Subject: Copper manifold for our cabinet cooling loops

Hello,

We build liquid-cooled electronics cabinets. We need a rigid copper liquid cooling manifold to replace the tees and short hoses that our fitters now join on site. One type should serve as either supply or return. We expect to take 1,000 a year.

All ports are ISO 228 threads that seal on flat faces. We need G3/4 male at both ends of the main line, one more facing left and one on top; two G1/4 male underneath; and two G1/4 female facing forward for ISO 1179 studs. The front pair should be 200 to 270 mm apart and at least 100 mm above the main line. The manifold must vent at the top and drain at the bottom. Fittings are tightened to 25 N m with ordinary spanners.

The coolant is inhibited 25% propylene glycol, up to 60 °C and 6 bar, and the walls should bear three times that pressure. Of 18 l/min entering one end, 6 leave at the other, 3 each at the left and top, 2 at each front port and 1 at each port underneath. Keep it below 2 m/s. No aluminium or steel may touch it.

There is room for 340 mm width, 240 mm height and 110 mm depth, and the dry mass may be 2.5 kg. It stands on two front-to-back rails and takes M8 bolts. We can set the rail centres anywhere from 200 to 250 mm, and the space between them is open below. Hoses and pipework put 200 N on the main line, spread along it. Pushing a coupling onto a front port puts 70 N on that port. Neither may leave a permanent set. Each side also needs a place for the 12 mm hook of our hose hanger.

Technicians can reach the front and back, but the manifold must come out forwards, with no loose screws to drop.

We understand you have a general metalworking shop with machining, sheet-metal work, welding, brazing and assembly, and outside suppliers for castings, forgings, mouldings, extrusions and plating.

Regards

# The design

**What loads the tree**

Pressure is the mild case. The awkward one is 70 N pushed backwards on a front port, high up and far to one side: it bends and twists whatever carries that port. A 25 N m fitting torque is worse still if it reaches thin tube. I rate the walls at 6.9 bar, a little above the 6 bar asked, and check them at three times that, 20.7 bar.

**One riser, one high point**

| Choice | Options | Outcome |
|---|---|---|
| Main line | Copper block, 30 mm square, drilled 17 mm | 1.3 kg over 217 mm, where tube weighs 0.3 kg; the total would be about 3 kg. Loses |
| | 22 mm tube | Chosen |
| Upper ports | Two risers, one near each front port | Little twist, but two high points that need a link to the top port. Loses |
| | One central riser with two arms | Chosen; the riser takes the twist |
| Turn to the front | Arm bent at 28 mm radius, then the flange | Front reach 49.5 mm and rear reach 66 mm make 115.5 mm, over the 110 mm limit. Loses |
| | Short elbow | Chosen; 94.5 mm deep |
| Joints | Soft solder | Keeps the tube hard, but creeps under steady hose load. Loses |
| | Brazing | Chosen; the copper is then soft |
| Branches on the main line | Collars pulled from the tube wall | Fewer pieces, but the lap is limited by the metal around the hole. Loses |
| | Separate saddles | Chosen; 16 mm of seat for the riser |

The header lies 41 mm above the rails, the side branch 59 mm above the header, and the arms 114 mm above it. The front ports are 239 mm apart. The top adapter stands over the riser, where air gathers. The two taps open from the header's underside, 111 mm apart.

**Tube sizes, from speed and from the push**

The header's 17 mm bore carries 18 l/min at 300,000 mm³/s / 227 mm² = 1.32 m/s. The riser feeds four ports with 10 l/min. Its 12 mm bore gives 1.47 m/s; a 10 mm bore would give 2.1 m/s and miss the limit.

Brazed copper yields at about 60 N/mm², so I design to 40.

- **Arm, 14 x 2:** 70 N x 94.5 mm / 199 mm³ = 33 N/mm² at the cross.
- **Riser, 16 x 2:** at its socket's mouth the push bends it with 70 x 85 = 5,950 N mm and twists it with 70 x 119.5 = 8,365 N mm. On 275 and 550 mm³ that is 22 N/mm² bending and 15 N/mm² shear, or 34 combined. A 14 x 2 riser would reach 47.
- **Header, 22 x 2.5:** the wall around the riser's hole can't be worked in a line. I estimate 37 N/mm² there and 39 at the riser's side branch, both to be tested.

**Joints that locate themselves**

Seats have 0.1 mm play on the diameter, which draws in the filler. The shortest tube lap is the side stub's 6.5 mm, still over three walls. The riser's 14 mm pilot and the tap nipples' 10 mm stems pass through their saddles into the header wall. This places them and lengthens the lap, and nothing projects into the bore.

**Keeping 25 N m out of soft copper**

A fitting turned on a front port bends its arm, which yields at 199 mm³ x 60 N/mm² = 12 N m. So every port has a hexagon for a second spanner. Behind each port flange it is 24 mm across flats, wider than the elbow's 21 mm leg, so the jaws can pass over the leg.

Male threads stand 12 mm long with a 3 mm undercut, so a nut runs up to the hexagon. A washer seals on the flat tip.

The tap nipples are still too weak. Their undercut, 11.2 mm over a 7 mm bore, sees 25,000 N mm / 234 mm³ = 107 N/mm² in shear, and C360 softened by brazing yields at about 72. Before release they need a copper alloy that stays stronger after brazing, or a lower torque for G1/4 from the buyer, who hasn't been asked yet.

**Feet that stay on the rails**

A brass pad is brazed behind each sleeve. Two screws join it to a steel bracket with its foot forward, and to a stay with its foot to the rear. The bracket centres are 219 mm apart. With half the pipe load and weight, one bracket, taken without its stay, sees 110 N x 32.5 mm = 3.6 N m. At its lower screw hole (27 mm³) that gives 132 N/mm² in 3 mm steel that yields at 235. A 2 mm sheet would reach about 290.

The screws are waisted and stay captive in the stay's tapped holes. Their 8 mm of thread backs out into 8.5 mm of plain hole in pad and bracket, and the tree then draws forward.

**Materials and processes at 1,000 a year**

| Pieces | Material | Process | What it asks of the shape |
|---|---|---|---|
| Header, 2 arms, side stub | copper | saw drawn tube; drill the header | stock sections, square ends |
| Riser, cross body, 2 elbows | copper | forge, bore on the lathe; mill the riser's foot | all legs in one plane |
| Riser socket, 2 tap stubs | copper | turn; mill saddle and blend | 3 mm blend |
| 2 sleeves | copper | turn | a stop between two sockets |
| Header, side, top and arm adapters, 2 tap nipples | brass C360 | saw hexagon bar, turn; mill the side adapter's second hexagon | hexagons at bar size |
| 2 port flanges | brass C360 | turn, tap, mill the hexagon | core drilled past the thread |
| 2 pads | brass C360 | mill from bar, drill, tap | blind holes, so no filler runs in |
| 2 brackets, 2 stays | mild steel S235, zinc plated | cut flat and bend; tap the stay | inside bend radius of one thickness |

Bought: four stainless captive screws, DIN 7964 M5 x 20, and four M5 washers.

**Order of brazing and fitting**

1. Braze tap stubs and nipples to the header, then sleeves, header adapters and pads, in a jig that aims the ports.
2. Add the riser socket and riser, then the side stub and side adapter.
3. Braze the top adapter, arms, arm adapters, elbows and flanges to the cross, and the cross to the riser.
4. Clean, then pressure-test.
5. On site, bolt down brackets and stays first, because the front bolts lie under the sleeves. Offer the tree from the front and run in the screws from behind.

**Check against the brief**

| Target | Verdict |
|---|---|
| 1,000 a year | Processes chosen for it; not costed |
| 340 x 240 x 110 mm | Met: 299 x 211.5 x 94.5 |
| 2.5 kg dry | Met: about 2 kg from the volumes |
| Port threads and directions | Met |
| Front ports 200 to 270 mm apart, 100 mm up | Met: 239 and 114 |
| Below 2 m/s | Met: 1.47 at worst, in the riser; the same with the flow reversed, so one type serves as supply or return |
| Three times 6 bar | Met by calculation: the thinnest sleeve wall, taken alone, sees 2.07 x 25.1 / 2.4 = 22 N/mm² at 20.7 bar. Leak-tightness to be tested |
| 60 °C, no aluminium or steel wetted | Met: copper, brass and brazed joints |
| 200 N on the main line | Brackets met; header at the riser's hole to be tested |
| 70 N on a front port | Arm and riser tube 34 N/mm² at most by hand; branch roots, brackets and stays to be tested |
| 25 N m on fittings | Missed at the two G1/4 taps, whose undercuts would yield; elsewhere met only with a second spanner on the hexagon |
| Vent and drain | High and low points met; small pockets in the side and front ports rely on the flow to clear air and keep a little coolant after draining, to be tested |
| M8 bolts, rail centres 200 to 250 mm | Met: 9 mm slots, 219 mm |
| 12 mm hook | Met: 14.5 mm eye |
| Out forwards, no loose screws | Met; the screws are undone from behind |

Weak spots I accept:

- The port flange's hexagon is only 5 mm long.
- A front port gives an estimated 1 to 2 mm under the 70 N push, so it suits hoses, not blind mating.
- The tap tips end 7.5 mm above the rails, so the manifold can't be piped on a flat base.
- A loop that bars zinc needs another metal in place of brass.

design.py (build123d, millimetres) builds the pieces and their assembly, and ends with product, the parts list, where each made piece names the folder of its shop programs. Its other words: bodies: what moves as one, the first standing still; joins: how the copies of a body hold; order: each copy with the way it comes from, and how far; stands: false if it is held, hung or bolted down; mounted: what a wall, door or bench holds; carries: the load of its use; yearly: how many are made in a year; spec: the ratings, loads, sizes and flows of such a product; tools: tool points with their payload.

FILE: design.py
"""Brazed copper coolant manifold: four G3/4 male adapters, two G1/4 taps and two G1/4 port flanges, on two steel brackets."""
from math import cos, radians, tan

from build123d import *


# Layout; x is measured from the riser's axis
HEADER_Z = 41
SIDE_Z = HEADER_Z + 59
ARM_Z = HEADER_Z + 114
TAP_X = 55.5
BRACKET_X = 109.5
SLEEVE_X = 95.5  # the sleeve's inner end
ADAPTER_X = 88  # the arm adapter's nose
SIDE_ADAPTER_X = 40  # the side adapter's small end

# Copper runs; soft from brazing they yield at 60 MPa, and 70 N on a port gives under 40 in the riser and its root
HEADER_D, RISER_D, ARM_D = 22, 16, 14
HEADER_WALL, BRANCH_WALL = 2.5, 2
HEADER_BORE, RISER_BORE, ARM_BORE = HEADER_D - 2 * HEADER_WALL, RISER_D - 2 * BRANCH_WALL, ARM_D - 2 * BRANCH_WALL
GAP = 0.1  # capillary play of a brazed seat, on the diameter
FEED_GAP = 0.5  # between a socket's mouth and the hexagon over it, for the filler
EDGE, LEAD = 0.4, 0.2  # chamfers on ends, and in the thin mouths of sockets
POINT = 140  # angle of a drill's point

# Male threads to ISO 228, with the undercut of DIN 3852-2. A swivel nut's washer seals on the flat tip, a port's ring on the hexagon's face
G34 = dict(d=26.44, pitch=1.814, undercut=23.9)
G14 = dict(d=13.16, pitch=1.337, undercut=11.2)
STUD_L, UNDERCUT_L = 12, 3

# Sockets
BLEND = 3  # radius from neck to run
BEAD_R, BEAD_AT, BEAD_ROOT = 2.5, 4.5, 1.5  # the bead's section, its place behind the mouth, its root
LIP = 1  # wall of a socket's mouth

# The branch's pilot passes through its saddle into the header's wall, and ends flush with the bore
BLEND_SINK = 0.2  # the blend runs out this far under the header's skin
RISER_SOCKET = dict(neck=18, reach=29, pilot=14, tube=RISER_D, depth=16)
TAP_STUB = dict(neck=14, reach=16, pilot=10)
PILOT_END = 6  # from the header's axis to the horns of the riser's notched pilot

SIDE_NECK, SIDE_REACH = 15.5, 24
SIDE_SOCKET_DEPTH = 6.5

# Cross body, from its centre
CROSS_D, CROSS_DOWN, CROSS_UP = 19, 24.5, 34
ARM_NECK, ARM_REACH = 17, 25
BELL_D, BELL_L, BELL_TAPER = 22.5, 10, 2
CROSS_DEPTH, ARM_DEPTH, BELL_DEPTH = 11, 10, 9

# Sleeve
SLEEVE_D, SLEEVE_L = 29, 24
SLEEVE_NOSE_D, SLEEVE_NOSE_L = 27.5, 1.5
SLEEVE_DEPTH, SLEEVE_STEM_DEPTH = 13, 9

# G3/4 adapters; a second spanner on the hexagon keeps the mate's 25 N m out of the copper
HEX_AF, TOP_AF, HEX_L = 36, 32, 10
MOUTH_D, MOUTH_L = HEADER_BORE, 17
STEM_D, STEM_FREE = 25, 8  # the header adapter's stem, and its length between hexagon and sleeve
TOP_STEM_D = 19
SIDE_NECK_D, SIDE_NECK_L, SIDE_AF, SIDE_HEX_L = 20.5, 4.5, 21, 5.5
SIDE_DEPTH = 9

# Tap nipple
NIPPLE_AF, NIPPLE_HEX_L = 17, 5.5
NIPPLE_BORE = 7

# Arm adapter and elbow
ADAPTER_NOSE_D, ADAPTER_NOSE_L, ADAPTER_AF, ADAPTER_HEX_L = 16.5, 4, 24, 6.5
ADAPTER_STEM_D, ADAPTER_FREE = 18, 2
ADAPTER_DEPTH = 10
ELBOW_D, ELBOW_LEG, ELBOW_ROUND = 25, 19, 2.5
ELBOW_DEPTH, ELBOW_BORE, ELBOW_PAST = 8, 11, 4.5  # socket, bore, and the bore's run past the corner
ELBOW_SEAT = 7  # from the arm's axis to the floor of the flange's socket
OUTLET_D, OUTLET_BLEND = 21, 2  # the leg behind the flange

# Port flange, from the end of its stem
PORT_STEM_D, PORT_STEM_L, PORT_BACK = 16, 9, 14
PORT_HUB_AF = 24  # a second spanner here keeps a fitting's torque out of the arm; its jaws pass over the elbow's leg
PORT_D, PORT_RIM, PORT_RING_D, PORT_L = 40, 18, 36, 21.5
PORT_RIM_R, PORT_RING_R = 1, 2
PORT_STEPS = (30, 24.5)  # diameters at which the dished face steps down
STEP_H, STEP_W, STEP_R = 1, 1.5, 1.5
PORT_BORE = 9
PORT_THREAD_L, PORT_CORE_D, PORT_CORE_L = 15.5, 11.8, 17.5  # 12 of full thread behind the tap's lead, for an ISO 1179 stud

# Pad, bracket and stay
PAD_W, PAD_H, PAD_Y = 16, 22, 31  # PAD_Y: from the header's axis to the bracket
SCREW_D, SCREW_PITCH, SCREW_L, SCREW_HOLE, SCREW_SPAN = 5, 0.8, 20, 5.5, 12
WAIST_D, SCREW_THREAD_L = 3.9, 8  # DIN 7964 waisted shank, captive in the stay's tapped hole
HEAD_D, HEAD_H, HEAD_KEY, HEAD_KEY_L = 8.5, 5, 4, 2.75
SCREW_WASHER_D, SCREW_WASHER_BORE, SCREW_WASHER_T = 10, 5.3, 1  # ISO 7089 M5
PAD_FREE_L = 5.5  # with the bracket's hole, this counterbore holds the whole thread of an undone screw
PAD_THREAD_L, PAD_CORE_D, PAD_CORE_L = 14.3, 4.2, 15.6  # blind, so that no filler runs in
SHEET, BEND_R = 3, 3
EYE_D, EYE_HOLE, EYE_Z = 29, 14.5, HEADER_Z + 44
NECK_W, NECK_R, BRACKET_W = 20, 12, 24
TAPER_FROM, TAPER_TO = HEADER_Z + 26, HEADER_Z - 10
FOOT_L, FOOT_R = 49, 9  # from the bracket's back to its toe
# The feet are bolted down before the manifold goes on, to two rails that leave the room under the taps open for hoses and caps
SLOT_W, SLOT_L, SLOT_AT = 9, 13, 16  # for an M8 bolt, and its place behind the toe
STAY_FOOT_L, STAY_R = 32, 4
STAY_H, STAY_SLOT_AT = HEADER_Z + 14, 11

# Places that follow from the sizes
HEADER_L = 2 * (SLEEVE_X + SLEEVE_DEPTH)
STEM_L = STEM_FREE + SLEEVE_STEM_DEPTH
TOP_STEM_L = FEED_GAP + BELL_DEPTH
SIDE_BACK = HEX_L + SIDE_NECK_L + SIDE_HEX_L
HEADER_FACE_X = SLEEVE_X + SLEEVE_L + STEM_FREE + HEX_L
TOP_FACE_Z = ARM_Z + CROSS_UP + FEED_GAP + HEX_L
RISER_NOTCH = HEADER_Z - SIDE_Z  # the riser is drawn about its branch
RISER_FOOT = RISER_NOTCH + PILOT_END
RISER_SHOULDER = RISER_NOTCH + RISER_SOCKET["reach"] - RISER_SOCKET["depth"]
RISER_TOP = ARM_Z - CROSS_DOWN + CROSS_DEPTH - SIDE_Z
STUB_X = SIDE_REACH - SIDE_SOCKET_DEPTH
STUB_L = SIDE_ADAPTER_X + SIDE_DEPTH - STUB_X
ARM_X = ARM_REACH - ARM_DEPTH
ARM_L = ADAPTER_X + ADAPTER_DEPTH - ARM_X
ADAPTER_L = ADAPTER_NOSE_L + ADAPTER_HEX_L + ADAPTER_FREE + ELBOW_DEPTH
PORT_X = ADAPTER_X + ADAPTER_L - ELBOW_DEPTH + ELBOW_LEG
PORT_FACE = PORT_L - STEP_H * len(PORT_STEPS)
OUTLET_L = ELBOW_SEAT + PORT_STEM_L - FEED_GAP
NIPPLE_FACE_Z = HEADER_Z - TAP_STUB["reach"] - NIPPLE_HEX_L
NIPPLE_BACK = NIPPLE_HEX_L + TAP_STUB["reach"] - HEADER_BORE / 2
SIDES = (-1, 1)


def barrel(d, start, end, mode=Mode.ADD):
    """A cylinder on the z axis of the part that is being built."""
    with Locations((0, 0, (start + end) / 2)):
        Cylinder(d / 2, end - start, mode=mode)


def bore(d, start, end):
    barrel(d, start, end, Mode.SUBTRACT)


def drill_point(d, z, way):
    """The cone that a drill leaves beyond z, upward (way 1) or downward (way -1)."""
    with Locations(Plane((0, 0, z), z_dir=(0, 0, way))):
        Cone(d / 2, 0, d / 2 / tan(radians(POINT / 2)), align=(Align.CENTER, Align.CENTER, Align.MIN), mode=Mode.SUBTRACT)


def rims(part, *places):
    """The round edges at each (diameter, z)."""
    circles = part.edges().filter_by(GeomType.CIRCLE)
    return [e for e in circles for d, z in places if abs(2 * e.radius - d) < 1e-3 and (e.arc_center - Vector(0, 0, z)).length < 1e-3]


def hexagon(flats, start, end):
    """A hexagon with its corners turned off at 30 degrees on both faces."""
    corner = flats / 2 / cos(radians(30))
    face = flats / 2 - LEAD
    rise = (corner - face) * tan(radians(30))
    with BuildPart() as part:
        with BuildSketch(Plane.XY.offset(start)):
            RegularPolygon(corner, 6)
        extrude(amount=end - start)
        with BuildSketch(Plane.XZ):
            Polygon((0, start), (face, start), (2 * corner - face, start + 2 * rise),
                    (2 * corner - face, end - 2 * rise), (face, end), (0, end), align=None)
        revolve(axis=Axis.Z, mode=Mode.INTERSECT)
    return part.part


def tube(d, inner, length):
    with BuildPart() as part:
        barrel(d, 0, length)
        bore(inner, 0, length)
    return part.part


def side_hole(d, z, way, start=0):
    """A hole that begins at start from the z axis, and runs out toward +x (way 1) or -x (way -1)."""
    with Locations(Plane((way * start, 0, z), z_dir=(way, 0, 0))):
        Cylinder(d / 2, ARM_REACH, align=(Align.CENTER, Align.CENTER, Align.MIN), mode=Mode.SUBTRACT)


def make_header():
    with BuildPart() as part:
        add(tube(HEADER_D, HEADER_BORE, HEADER_L))
        side_hole(RISER_SOCKET["pilot"] + GAP, HEADER_L / 2, -1)
        for x in (-TAP_X, TAP_X):
            side_hole(TAP_STUB["pilot"] + GAP, HEADER_L / 2 + x, 1)
    return part.part


def make_arm():
    return tube(ARM_D, ARM_BORE, ARM_L)


def make_side_stub():
    return tube(ARM_D, ARM_BORE, STUB_L)


def beaded_neck(neck, tube_d, mouth):
    """A neck from z = 0 up to the mouth for a tube, with a round bead just behind the lip."""
    bead = mouth - BEAD_AT
    with BuildPart() as part:
        with BuildSketch(Plane.XZ) as profile:
            Rectangle(neck / 2, bead, align=Align.MIN)
            with Locations((tube_d / 2, bead)):
                Circle(BEAD_R)
            with Locations((0, bead)):
                Rectangle(tube_d / 2 + LIP, BEAD_AT, align=Align.MIN)
            fillet(profile.vertices().sort_by_distance((neck / 2, bead - BEAD_R))[0], BEAD_ROOT)
        revolve(axis=Axis.Z)
    return part.part


def saddle(neck, reach, pilot, tube=None, depth=None):
    """A neck along z that flares onto the header, which lies along x. reach: from the header's axis to the mouth."""
    with BuildPart() as part:
        if tube:
            add(beaded_neck(neck, tube, reach))
            bore(tube + GAP, reach - depth, reach)
        else:
            barrel(neck, 0, reach)
        Cylinder(HEADER_D / 2 - BLEND_SINK, 2 * HEADER_D, rotation=(0, 90, 0))
        fillet(part.edges().filter_by(GeomType.BSPLINE), BLEND)
        Cylinder((HEADER_D + GAP) / 2, 3 * HEADER_D, rotation=(0, 90, 0), mode=Mode.SUBTRACT)
        bore(pilot + GAP, 0, reach)
        chamfer(rims(part, ((tube or pilot) + GAP, reach)), LEAD)
    return part.part


def make_riser_socket():
    return saddle(**RISER_SOCKET)


def make_tap_stub():
    return saddle(**TAP_STUB)


def riser_outside():
    with BuildPart() as part:
        barrel(RISER_D, RISER_FOOT, RISER_TOP)
        add(beaded_neck(SIDE_NECK, ARM_D, SIDE_REACH), rotation=(0, -90, 0))
        fillet(part.edges().filter_by(GeomType.BSPLINE), BLEND)
    return part.part


def make_riser():
    with BuildPart() as part:
        add(riser_outside())
        bore(RISER_D, RISER_FOOT, RISER_SHOULDER)
        barrel(RISER_SOCKET["pilot"], RISER_FOOT, RISER_SHOULDER)
        bore(RISER_BORE, RISER_FOOT, RISER_TOP)
        side_hole(ARM_BORE, 0, -1)
        side_hole(ARM_D + GAP, 0, -1, STUB_X)
        with BuildSketch(Plane.YZ), Locations((0, RISER_NOTCH)):
            Circle(HEADER_BORE / 2)
        extrude(amount=RISER_D, both=True, mode=Mode.SUBTRACT)
        chamfer(rims(part, (RISER_D, RISER_TOP), (RISER_D, RISER_SHOULDER)), LEAD)
        chamfer(part.edges().filter_by(GeomType.CIRCLE).group_by(Axis.X)[0].sort_by(SortBy.RADIUS)[0], LEAD)
    return part.part


def cross_outside():
    with BuildPart() as part:
        add(beaded_neck(CROSS_D, RISER_D, CROSS_DOWN), rotation=(180, 0, 0))
        barrel(CROSS_D, 0, CROSS_UP)
        barrel(BELL_D, CROSS_UP - BELL_L, CROSS_UP)
        with Locations((0, 0, CROSS_UP - BELL_L - BELL_TAPER / 2)):
            Cone(CROSS_D / 2, BELL_D / 2, BELL_TAPER)
        for way in SIDES:
            add(beaded_neck(ARM_NECK, ARM_D, ARM_REACH), rotation=(0, 90 * way, 0))
        fillet(part.edges().filter_by(GeomType.BSPLINE), BLEND)
    return part.part


def make_cross_body():
    with BuildPart() as part:
        add(cross_outside())
        bore(RISER_BORE, -CROSS_DOWN, CROSS_UP)
        bore(RISER_D + GAP, -CROSS_DOWN, CROSS_DEPTH - CROSS_DOWN)
        bore(TOP_STEM_D + GAP, CROSS_UP - BELL_DEPTH, CROSS_UP)
        for way in SIDES:
            side_hole(ARM_BORE, 0, way)
            side_hole(ARM_D + GAP, 0, way, ARM_X)
        ends = part.edges().filter_by(GeomType.CIRCLE).group_by(Axis.X)
        mouths = [ends[k].sort_by(SortBy.RADIUS)[0] for k in (0, -1)]
        chamfer(mouths + rims(part, (RISER_D + GAP, -CROSS_DOWN), (TOP_STEM_D + GAP, CROSS_UP)), LEAD)
    return part.part


def make_sleeve():
    shoulder = SLEEVE_L - SLEEVE_NOSE_L
    with BuildPart() as part:
        barrel(SLEEVE_D, 0, shoulder)
        barrel(SLEEVE_NOSE_D, shoulder, SLEEVE_L)
        bore(HEADER_BORE, 0, SLEEVE_L)
        bore(HEADER_D + GAP, 0, SLEEVE_DEPTH)
        bore(STEM_D + GAP, SLEEVE_L - SLEEVE_STEM_DEPTH, SLEEVE_L)
        chamfer(rims(part, (SLEEVE_D, 0), (SLEEVE_D, shoulder), (SLEEVE_NOSE_D, SLEEVE_L)), EDGE)
        chamfer(rims(part, (HEADER_D + GAP, 0), (STEM_D + GAP, SLEEVE_L)), LEAD)
    return part.part


def stud(d, pitch, undercut):
    """A male thread that stands on z = 0, chamfered down to its root."""
    with BuildPart() as part:
        barrel(undercut, 0, UNDERCUT_L)
        barrel(d, UNDERCUT_L, STUD_L)
        chamfer(rims(part, (d, STUD_L)), (d - undercut) / 2)
    return part.part


def waterway(d, back):
    """An adapter's bore, which widens toward the tip."""
    bore(d, -back, STUD_L)
    bore(MOUTH_D, STUD_L - MOUTH_L, STUD_L)
    drill_point(MOUTH_D, STUD_L - MOUTH_L, -1)


# Adapters and nipples have the hexagon's sealing face at z = 0, and the thread toward +z.
def make_header_adapter():
    back = HEX_L + STEM_L
    with BuildPart() as part:
        add([hexagon(HEX_AF, -HEX_L, 0), stud(**G34)])
        barrel(STEM_D, -back, -HEX_L)
        bore(MOUTH_D, -back, STUD_L)
        chamfer(rims(part, (STEM_D, -back)), EDGE)
    return part.part


def make_top_adapter():
    back = HEX_L + TOP_STEM_L
    with BuildPart() as part:
        add([hexagon(TOP_AF, -HEX_L, 0), stud(**G34)])
        barrel(TOP_STEM_D, -back, -HEX_L)
        waterway(RISER_BORE, back)
        chamfer(rims(part, (TOP_STEM_D, -back)), EDGE)
    return part.part


def make_side_adapter():
    with BuildPart() as part:
        add([hexagon(HEX_AF, -HEX_L, 0), stud(**G34)])
        barrel(SIDE_NECK_D, -HEX_L - SIDE_NECK_L, -HEX_L)
        add(hexagon(SIDE_AF, -SIDE_BACK, SIDE_HEX_L - SIDE_BACK))
        waterway(ARM_BORE, SIDE_BACK)
        bore(ARM_D + GAP, -SIDE_BACK, SIDE_DEPTH - SIDE_BACK)
        chamfer(rims(part, (ARM_D + GAP, -SIDE_BACK)), EDGE)
    return part.part


def make_tap_nipple():
    with BuildPart() as part:
        add([hexagon(NIPPLE_AF, -NIPPLE_HEX_L, 0), stud(**G14)])
        barrel(TAP_STUB["pilot"], -NIPPLE_BACK, -NIPPLE_HEX_L)
        bore(NIPPLE_BORE, -NIPPLE_BACK, STUD_L)
        chamfer(rims(part, (TAP_STUB["pilot"], -NIPPLE_BACK)), EDGE)
    return part.part


def make_arm_adapter():
    with BuildPart() as part:
        barrel(ADAPTER_NOSE_D, 0, ADAPTER_NOSE_L)
        add(hexagon(ADAPTER_AF, ADAPTER_NOSE_L, ADAPTER_NOSE_L + ADAPTER_HEX_L))
        barrel(ADAPTER_STEM_D, ADAPTER_NOSE_L + ADAPTER_HEX_L, ADAPTER_L)
        bore(ELBOW_BORE, 0, ADAPTER_L)
        bore(ARM_D + GAP, 0, ADAPTER_DEPTH)
        chamfer(rims(part, (ADAPTER_STEM_D, ADAPTER_L), (ADAPTER_NOSE_D, 0)), EDGE)
        chamfer(rims(part, (ARM_D + GAP, 0)), LEAD)
    return part.part


def elbow_outside():
    """The corner is at the origin, the inlet toward -z and the outlet toward +x."""
    with BuildPart() as part:
        barrel(ELBOW_D, -ELBOW_LEG, 0)
        Sphere(ELBOW_D / 2, rotation=(0, 0, 180))
        with BuildSketch(Plane.YZ):
            Circle(OUTLET_D / 2)
        extrude(amount=OUTLET_L)
        fillet([e for e in part.edges(Select.NEW) if e.center().X < OUTLET_L - 1], OUTLET_BLEND)
    return part.part


def make_elbow():
    with BuildPart() as part:
        add(elbow_outside())
        fillet(rims(part, (ELBOW_D, -ELBOW_LEG)), ELBOW_ROUND)
        bore(ADAPTER_STEM_D + GAP, -ELBOW_LEG, ELBOW_DEPTH - ELBOW_LEG)
        bore(ELBOW_BORE, -ELBOW_LEG, ELBOW_PAST)
        drill_point(ELBOW_BORE, ELBOW_PAST, 1)
        side_hole(PORT_BORE, 0, 1)
        side_hole(PORT_STEM_D + GAP, 0, 1, ELBOW_SEAT)
        outlet = part.faces().sort_by(Axis.X)[-1].inner_wires()[0].edges()
        chamfer(outlet + rims(part, (ADAPTER_STEM_D + GAP, -ELBOW_LEG)), LEAD)
    return part.part


def make_port_flange():
    with BuildPart() as part:
        barrel(PORT_STEM_D, 0, PORT_STEM_L)
        with BuildSketch(Plane.XY.offset(PORT_STEM_L)):
            RegularPolygon(PORT_HUB_AF / 2, 6, major_radius=False)
        extrude(amount=PORT_BACK - PORT_STEM_L)
        barrel(PORT_D, PORT_BACK, PORT_RIM)
        barrel(PORT_RING_D, PORT_RIM, PORT_L)
        fillet(rims(part, (PORT_RING_D, PORT_L)), PORT_RING_R)
        fillet(rims(part, (PORT_D, PORT_RIM), (PORT_D, PORT_BACK)), PORT_RIM_R)
        for k, d in enumerate(PORT_STEPS):
            top = PORT_L - k * STEP_H
            with Locations((0, 0, top - STEP_H / 2)):
                Cone(d / 2 - STEP_W, d / 2, STEP_H, mode=Mode.SUBTRACT)
            fillet(rims(part, (d, top), (d - 2 * STEP_W, top - STEP_H)), STEP_R)
        bore(G14["d"], PORT_FACE - PORT_THREAD_L, PORT_FACE)
        bore(PORT_CORE_D, PORT_FACE - PORT_CORE_L, PORT_FACE)
        drill_point(PORT_CORE_D, PORT_FACE - PORT_CORE_L, -1)
        bore(PORT_BORE, 0, PORT_FACE)
        chamfer(rims(part, (PORT_STEM_D, 0), (G14["d"], PORT_FACE)), EDGE)
    return part.part


def make_pad():
    """The sleeve's axis is the x axis; the bracket's face looks toward +y."""
    with BuildPart() as part:
        with BuildSketch(Plane.YZ):
            Rectangle(PAD_Y, PAD_H, align=(Align.MIN, Align.CENTER))
            Circle((SLEEVE_D + GAP) / 2, mode=Mode.SUBTRACT)
        extrude(amount=PAD_W / 2, both=True)
        with Locations(Plane.ZX.offset(PAD_Y)), GridLocations(SCREW_SPAN, 0, 2, 1):
            Hole(SCREW_HOLE / 2, PAD_FREE_L)
            Hole(SCREW_D / 2, PAD_THREAD_L)
            Hole(PAD_CORE_D / 2, PAD_CORE_L)
    return part.part


def upright(top, eye, hole):
    """The front outline of the bracket or the stay, from the floor up, with the screw holes."""
    with BuildSketch() as outline:
        side = [(BRACKET_W / 2, 0), (BRACKET_W / 2, TAPER_TO), (NECK_W / 2, min(top, TAPER_FROM))] + [(NECK_W / 2, top)] * eye
        Polygon(*side, *[(-x, z) for x, z in reversed(side)], align=None)
        if eye:
            with Locations((0, top)):
                Circle(EYE_D / 2)
                Circle(EYE_HOLE / 2, mode=Mode.SUBTRACT)
            fillet([v for v in outline.vertices() if TAPER_FROM + 1 < v.Y < top - 1], NECK_R)
        else:
            fillet(outline.vertices().group_by(Axis.Y)[-1], STAY_R)
        with Locations((0, HEADER_Z)), GridLocations(0, SCREW_SPAN, 1, 2):
            Circle(hole / 2, mode=Mode.SUBTRACT)
    return outline.sketch


def angle_piece(outline, foot, toe_r, slot_at):
    """A strip with its back on y = 0 and its foot bent toward -y."""
    with BuildPart() as part:
        with BuildSketch(Plane.YZ) as side:
            Rectangle(SHEET, EYE_Z + EYE_D, align=(Align.MAX, Align.MIN))
            Rectangle(foot, SHEET, align=(Align.MAX, Align.MIN))
            fillet(side.vertices().sort_by_distance((-SHEET, SHEET))[0], BEND_R)
            fillet(side.vertices().sort_by_distance((0, 0))[0], BEND_R + SHEET)
        extrude(amount=EYE_D, both=True)
        with BuildSketch(Plane.XZ):
            add(outline)
        extrude(amount=foot, mode=Mode.INTERSECT)
        fillet(part.edges().filter_by(Axis.Z).group_by(Axis.Y)[0], toe_r)
        with BuildSketch(), Locations((0, slot_at - foot)):
            SlotOverall(SLOT_L, SLOT_W)
        extrude(amount=SHEET, mode=Mode.SUBTRACT)
    return part.part

def make_bracket():
    return angle_piece(upright(EYE_Z, eye=True, hole=SCREW_HOLE), FOOT_L, FOOT_R, SLOT_AT)


def make_stay():
    """The rear foot; it stands back to back with the bracket."""
    return angle_piece(upright(STAY_H, eye=False, hole=SCREW_D), STAY_FOOT_L, STAY_R, STAY_SLOT_AT)


def make_captive_screw():
    with BuildPart() as part:
        barrel(SCREW_D, -SCREW_L, SCREW_THREAD_L - SCREW_L)
        barrel(WAIST_D, SCREW_THREAD_L - SCREW_L, 0)
        barrel(HEAD_D, 0, HEAD_H)
        chamfer(rims(part, (SCREW_D, -SCREW_L), (HEAD_D, HEAD_H)), EDGE)
        with BuildSketch(Plane.XY.offset(HEAD_H)):
            RegularPolygon(HEAD_KEY / 2, 6, major_radius=False)
        extrude(amount=-HEAD_KEY_L, mode=Mode.SUBTRACT)
    return part.part


def make_screw_washer():
    with BuildPart() as part:
        barrel(SCREW_WASHER_D, 0, SCREW_WASHER_T)
        bore(SCREW_WASHER_BORE, 0, SCREW_WASHER_T)
    return part.part


def facing(at, way, across=(0, 0, 1)):
    """Puts a piece's origin at a point, its z axis along way and its x axis along across."""
    return Plane(at, x_dir=across, z_dir=way).location


LEFT, RIGHT, FRONT, BACK, UP, DOWN = (-1, 0, 0), (1, 0, 0), (0, -1, 0), (0, 1, 0), (0, 0, 1), (0, 0, -1)
ADAPTERS = {  # sealing face, way out, way of a corner of the hexagon
    "left": ((-HEADER_FACE_X, 0, HEADER_Z), LEFT, UP),
    "right": ((HEADER_FACE_X, 0, HEADER_Z), RIGHT, BACK),
    "side": ((-SIDE_ADAPTER_X - SIDE_BACK, 0, SIDE_Z), LEFT, (0, -2, 1)),
    "top": ((0, 0, TOP_FACE_Z), UP, RIGHT),
}

if __name__ == "__main__":
    screws = [facing((s * BRACKET_X, PAD_Y + 2 * SHEET, HEADER_Z + k * SCREW_SPAN / 2), BACK) for s in SIDES for k in SIDES]
    arm, arm_adapter, elbow, flange = make_arm(), make_arm_adapter(), make_elbow(), make_port_flange()
    tap_stub, nipple, sleeve, header_adapter = make_tap_stub(), make_tap_nipple(), make_sleeve(), make_header_adapter()
    pad, bracket, stay, screw, screw_washer = make_pad(), make_bracket(), make_stay(), make_captive_screw(), make_screw_washer()
    assembly = Compound(children=[
        facing((-HEADER_L / 2, 0, HEADER_Z), RIGHT, DOWN) * make_header(),  # Header-1
        Pos(0, 0, HEADER_Z) * make_riser_socket(),  # Riser socket-1
        Pos(0, 0, SIDE_Z) * make_riser(),  # Riser-1
        facing((-STUB_X, 0, SIDE_Z), LEFT) * make_side_stub(),  # Side stub-1
        facing(*ADAPTERS["side"]) * make_side_adapter(),  # Side adapter-1
        Pos(0, 0, ARM_Z) * make_cross_body(),  # Cross body-1
        facing(*ADAPTERS["top"]) * make_top_adapter(),  # Top adapter-1
        *[facing((s * ARM_X, 0, ARM_Z), (s, 0, 0)) * arm for s in SIDES],  # Arm
        *[facing((s * ADAPTER_X, 0, ARM_Z), (s, 0, 0), FRONT) * arm_adapter for s in SIDES],  # Arm adapter
        *[facing((s * PORT_X, 0, ARM_Z), (s, 0, 0), FRONT) * elbow for s in SIDES],  # Elbow
        *[facing((s * PORT_X, -ELBOW_SEAT, ARM_Z), FRONT, RIGHT) * flange for s in SIDES],  # Port flange
        *[facing((s * TAP_X, 0, HEADER_Z), DOWN, RIGHT) * tap_stub for s in SIDES],  # Tap stub
        *[facing((s * TAP_X, 0, NIPPLE_FACE_Z), DOWN, RIGHT) * nipple for s in SIDES],  # Tap nipple
        *[facing((s * SLEEVE_X, 0, HEADER_Z), (s, 0, 0)) * sleeve for s in SIDES],  # Sleeve
        *[facing(*ADAPTERS[end]) * header_adapter for end in ("left", "right")],  # Header adapter
        *[Pos(s * BRACKET_X, 0, HEADER_Z) * pad for s in SIDES],  # Pad
        *[Pos(s * BRACKET_X, PAD_Y + SHEET, 0) * bracket for s in SIDES],  # Bracket
        *[Pos(s * BRACKET_X, PAD_Y + SHEET, 0) * Rot(0, 0, 180) * stay for s in SIDES],  # Stay
        *[place * screw_washer for place in screws],  # Screw washer
        *[place * Pos(0, 0, SCREW_WASHER_T) * screw for place in screws],  # Captive screw
    ])


def made(name, material, finish, **more):
    return {name: {"folder": name.lower().replace(" ", "_"), "material": material, "finish": finish, **more}}


def threads(male, start, end, d, pitch, **_):
    return [{"male": male, "d": d, "pitch": pitch, "from": [0, 0, start], "to": [0, 0, end]}]


def put(way, travel, *copies):
    return {"put": list(copies), "from": list(way), "travel": travel}


COPPER = ["Header", "Riser", "Arm", "Side stub", "Riser socket", "Tap stub", "Cross body", "Sleeve", "Elbow"]
pieces = {"Captive screw": {"bought": f"captive socket screw DIN 7964 M{SCREW_D}x{SCREW_L}", "material": "stainless steel 304", "finish": "stainless steel",
                            "threads": threads(True, SCREW_THREAD_L - SCREW_L, -SCREW_L, SCREW_D, SCREW_PITCH)},
          "Screw washer": {"bought": f"ISO7089 M{SCREW_D}", "finish": "stainless steel"}}
for name in COPPER:
    pieces |= made(name, "copper", "copper")
for name in ("Arm adapter", "Pad"):
    pieces |= made(name, "brass C360", "brass")
for name, size in {"Header adapter": G34, "Side adapter": G34, "Top adapter": G34, "Tap nipple": G14}.items():
    pieces |= made(name, "brass C360", "brass", threads=threads(True, UNDERCUT_L, STUD_L, **size))
pieces |= made("Port flange", "brass C360", "brass", threads=threads(False, PORT_FACE - PORT_THREAD_L, PORT_FACE, **G14))
pieces |= made("Bracket", "mild steel S235", "zinc steel") | made("Stay", "mild steel S235", "zinc steel")  # yellow passivated

chains = [["Header-1", "Riser socket-1", "Riser-1", "Header-1"], ["Riser-1", "Side stub-1", "Side adapter-1"], ["Riser-1", "Cross body-1", "Top adapter-1"]]
for n in (1, 2):
    chains += [["Cross body-1", f"Arm-{n}", f"Arm adapter-{n}", f"Elbow-{n}", f"Port flange-{n}"], ["Header-1", f"Tap stub-{n}", f"Tap nipple-{n}", "Header-1"],
               ["Header-1", f"Sleeve-{n}", f"Header adapter-{n}"], [f"Sleeve-{n}", f"Pad-{n}"]]

head = [put(UP, 20, "Cross body-1"), put(UP, 20, "Top adapter-1")]
base = [put(UP, 20, "Header-1"), put(DOWN, 20, "Tap stub-1", "Tap stub-2"), put(DOWN, 20, "Tap nipple-1", "Tap nipple-2")]
for n, way in ((1, LEFT), (2, RIGHT)):
    head += [put(way, 20, f"{name}-{n}") for name in ("Arm", "Arm adapter", "Elbow")] + [put(FRONT, 20, f"Port flange-{n}")]
    base += [put(way, 30, f"Sleeve-{n}"), put(way, 20, f"Header adapter-{n}"), put(BACK, 20, f"Pad-{n}")]
tree = [*base, put(UP, 20, "Riser socket-1"), put(UP, 30, "Riser-1"), put(LEFT, 20, "Side stub-1"), put(LEFT, 20, "Side adapter-1"),
        {"group": "head", "steps": head}, put(UP, 20, "@head")]
SCREWS = [f"Captive screw-{n}" for n in range(1, 5)]
order = [{"group": "tree", "steps": tree}, put(UP, 20, "Bracket-1", "Bracket-2"), put(BACK, 20, "Stay-1", "Stay-2"), put(FRONT, 80, "@tree"),
         put(BACK, 20, *[f"Screw washer-{n}" for n in range(1, 5)]), put(BACK, 30, *SCREWS)]

BAR, LPM = 6.9, 18
mouths = {name: list(Vector(at) + Vector(way) * (STUD_L - 2)) for name, (at, way, _) in ADAPTERS.items()}
outlets = [(mouths["right"], 6, HEADER_BORE), (mouths["side"], 3, ARM_BORE), (mouths["top"], 3, RISER_BORE)]  # place, l/min, bore
for s in SIDES:
    outlets += [([s * PORT_X, 2 - ELBOW_SEAT - PORT_FACE, ARM_Z], 2, PORT_BORE), ([s * TAP_X, 0, NIPPLE_FACE_Z - STUD_L + 2], 1, NIPPLE_BORE)]

product = {
    "name": "Copper liquid cooling manifold",
    "yearly": 1000,
    "pieces": pieces,
    "bodies": {"frame": ["Header-1"]},
    # Brazed by torch with copper-phosphorus and silver filler, in a jig that holds the pads by their screw holes and aims all eight ports
    "joins": [[a, b, "solder"] for chain in chains for a, b in zip(chain, chain[1:])],
    "order": order,
    "stands": False,  # bolted down in service
    "mounted": ["Bracket-1", "Bracket-2", "Stay-1", "Stay-2"],
    "carries": [{"on": ["Header-1"], "newtons": 200}],  # hoses and pipework
    "spec": {
        "size": [2 * (HEADER_FACE_X + STUD_L), None, TOP_FACE_Z + STUD_L],
        "grams": 2000,
        "celsius": [5, 65],
        "mates": [["Header adapter-1", "G3/4"], ["Side adapter-1", "G3/4"], ["Top adapter-1", "G3/4"], ["Tap nipple-1", "G1/4"], ["Port flange-1", "G1/4"]],
        "loop": {"of": "PG25", "lpm": LPM, "bar": BAR},
        "flows": [{"of": "PG25", "bar": BAR, "in": mouths["left"], "out": at, "lpm": lpm, "bore": d} for at, lpm, d in outlets],
        "loads": [{"in": "Header-1", "bar": BAR}, {"in": "Riser-1", "bar": BAR},
                  {"on": "Port flange-1", "newtons": 70, "way": list(BACK)}],  # a coupling is pushed home
        # Drained, and parted from its hoses at their own swivel nuts, the brazed tree comes off; brackets and stays remain on their rails
        "swap": {"pull": list(FRONT), "grip": "Header-1", "tools": True, "undo": SCREWS},
    },
}
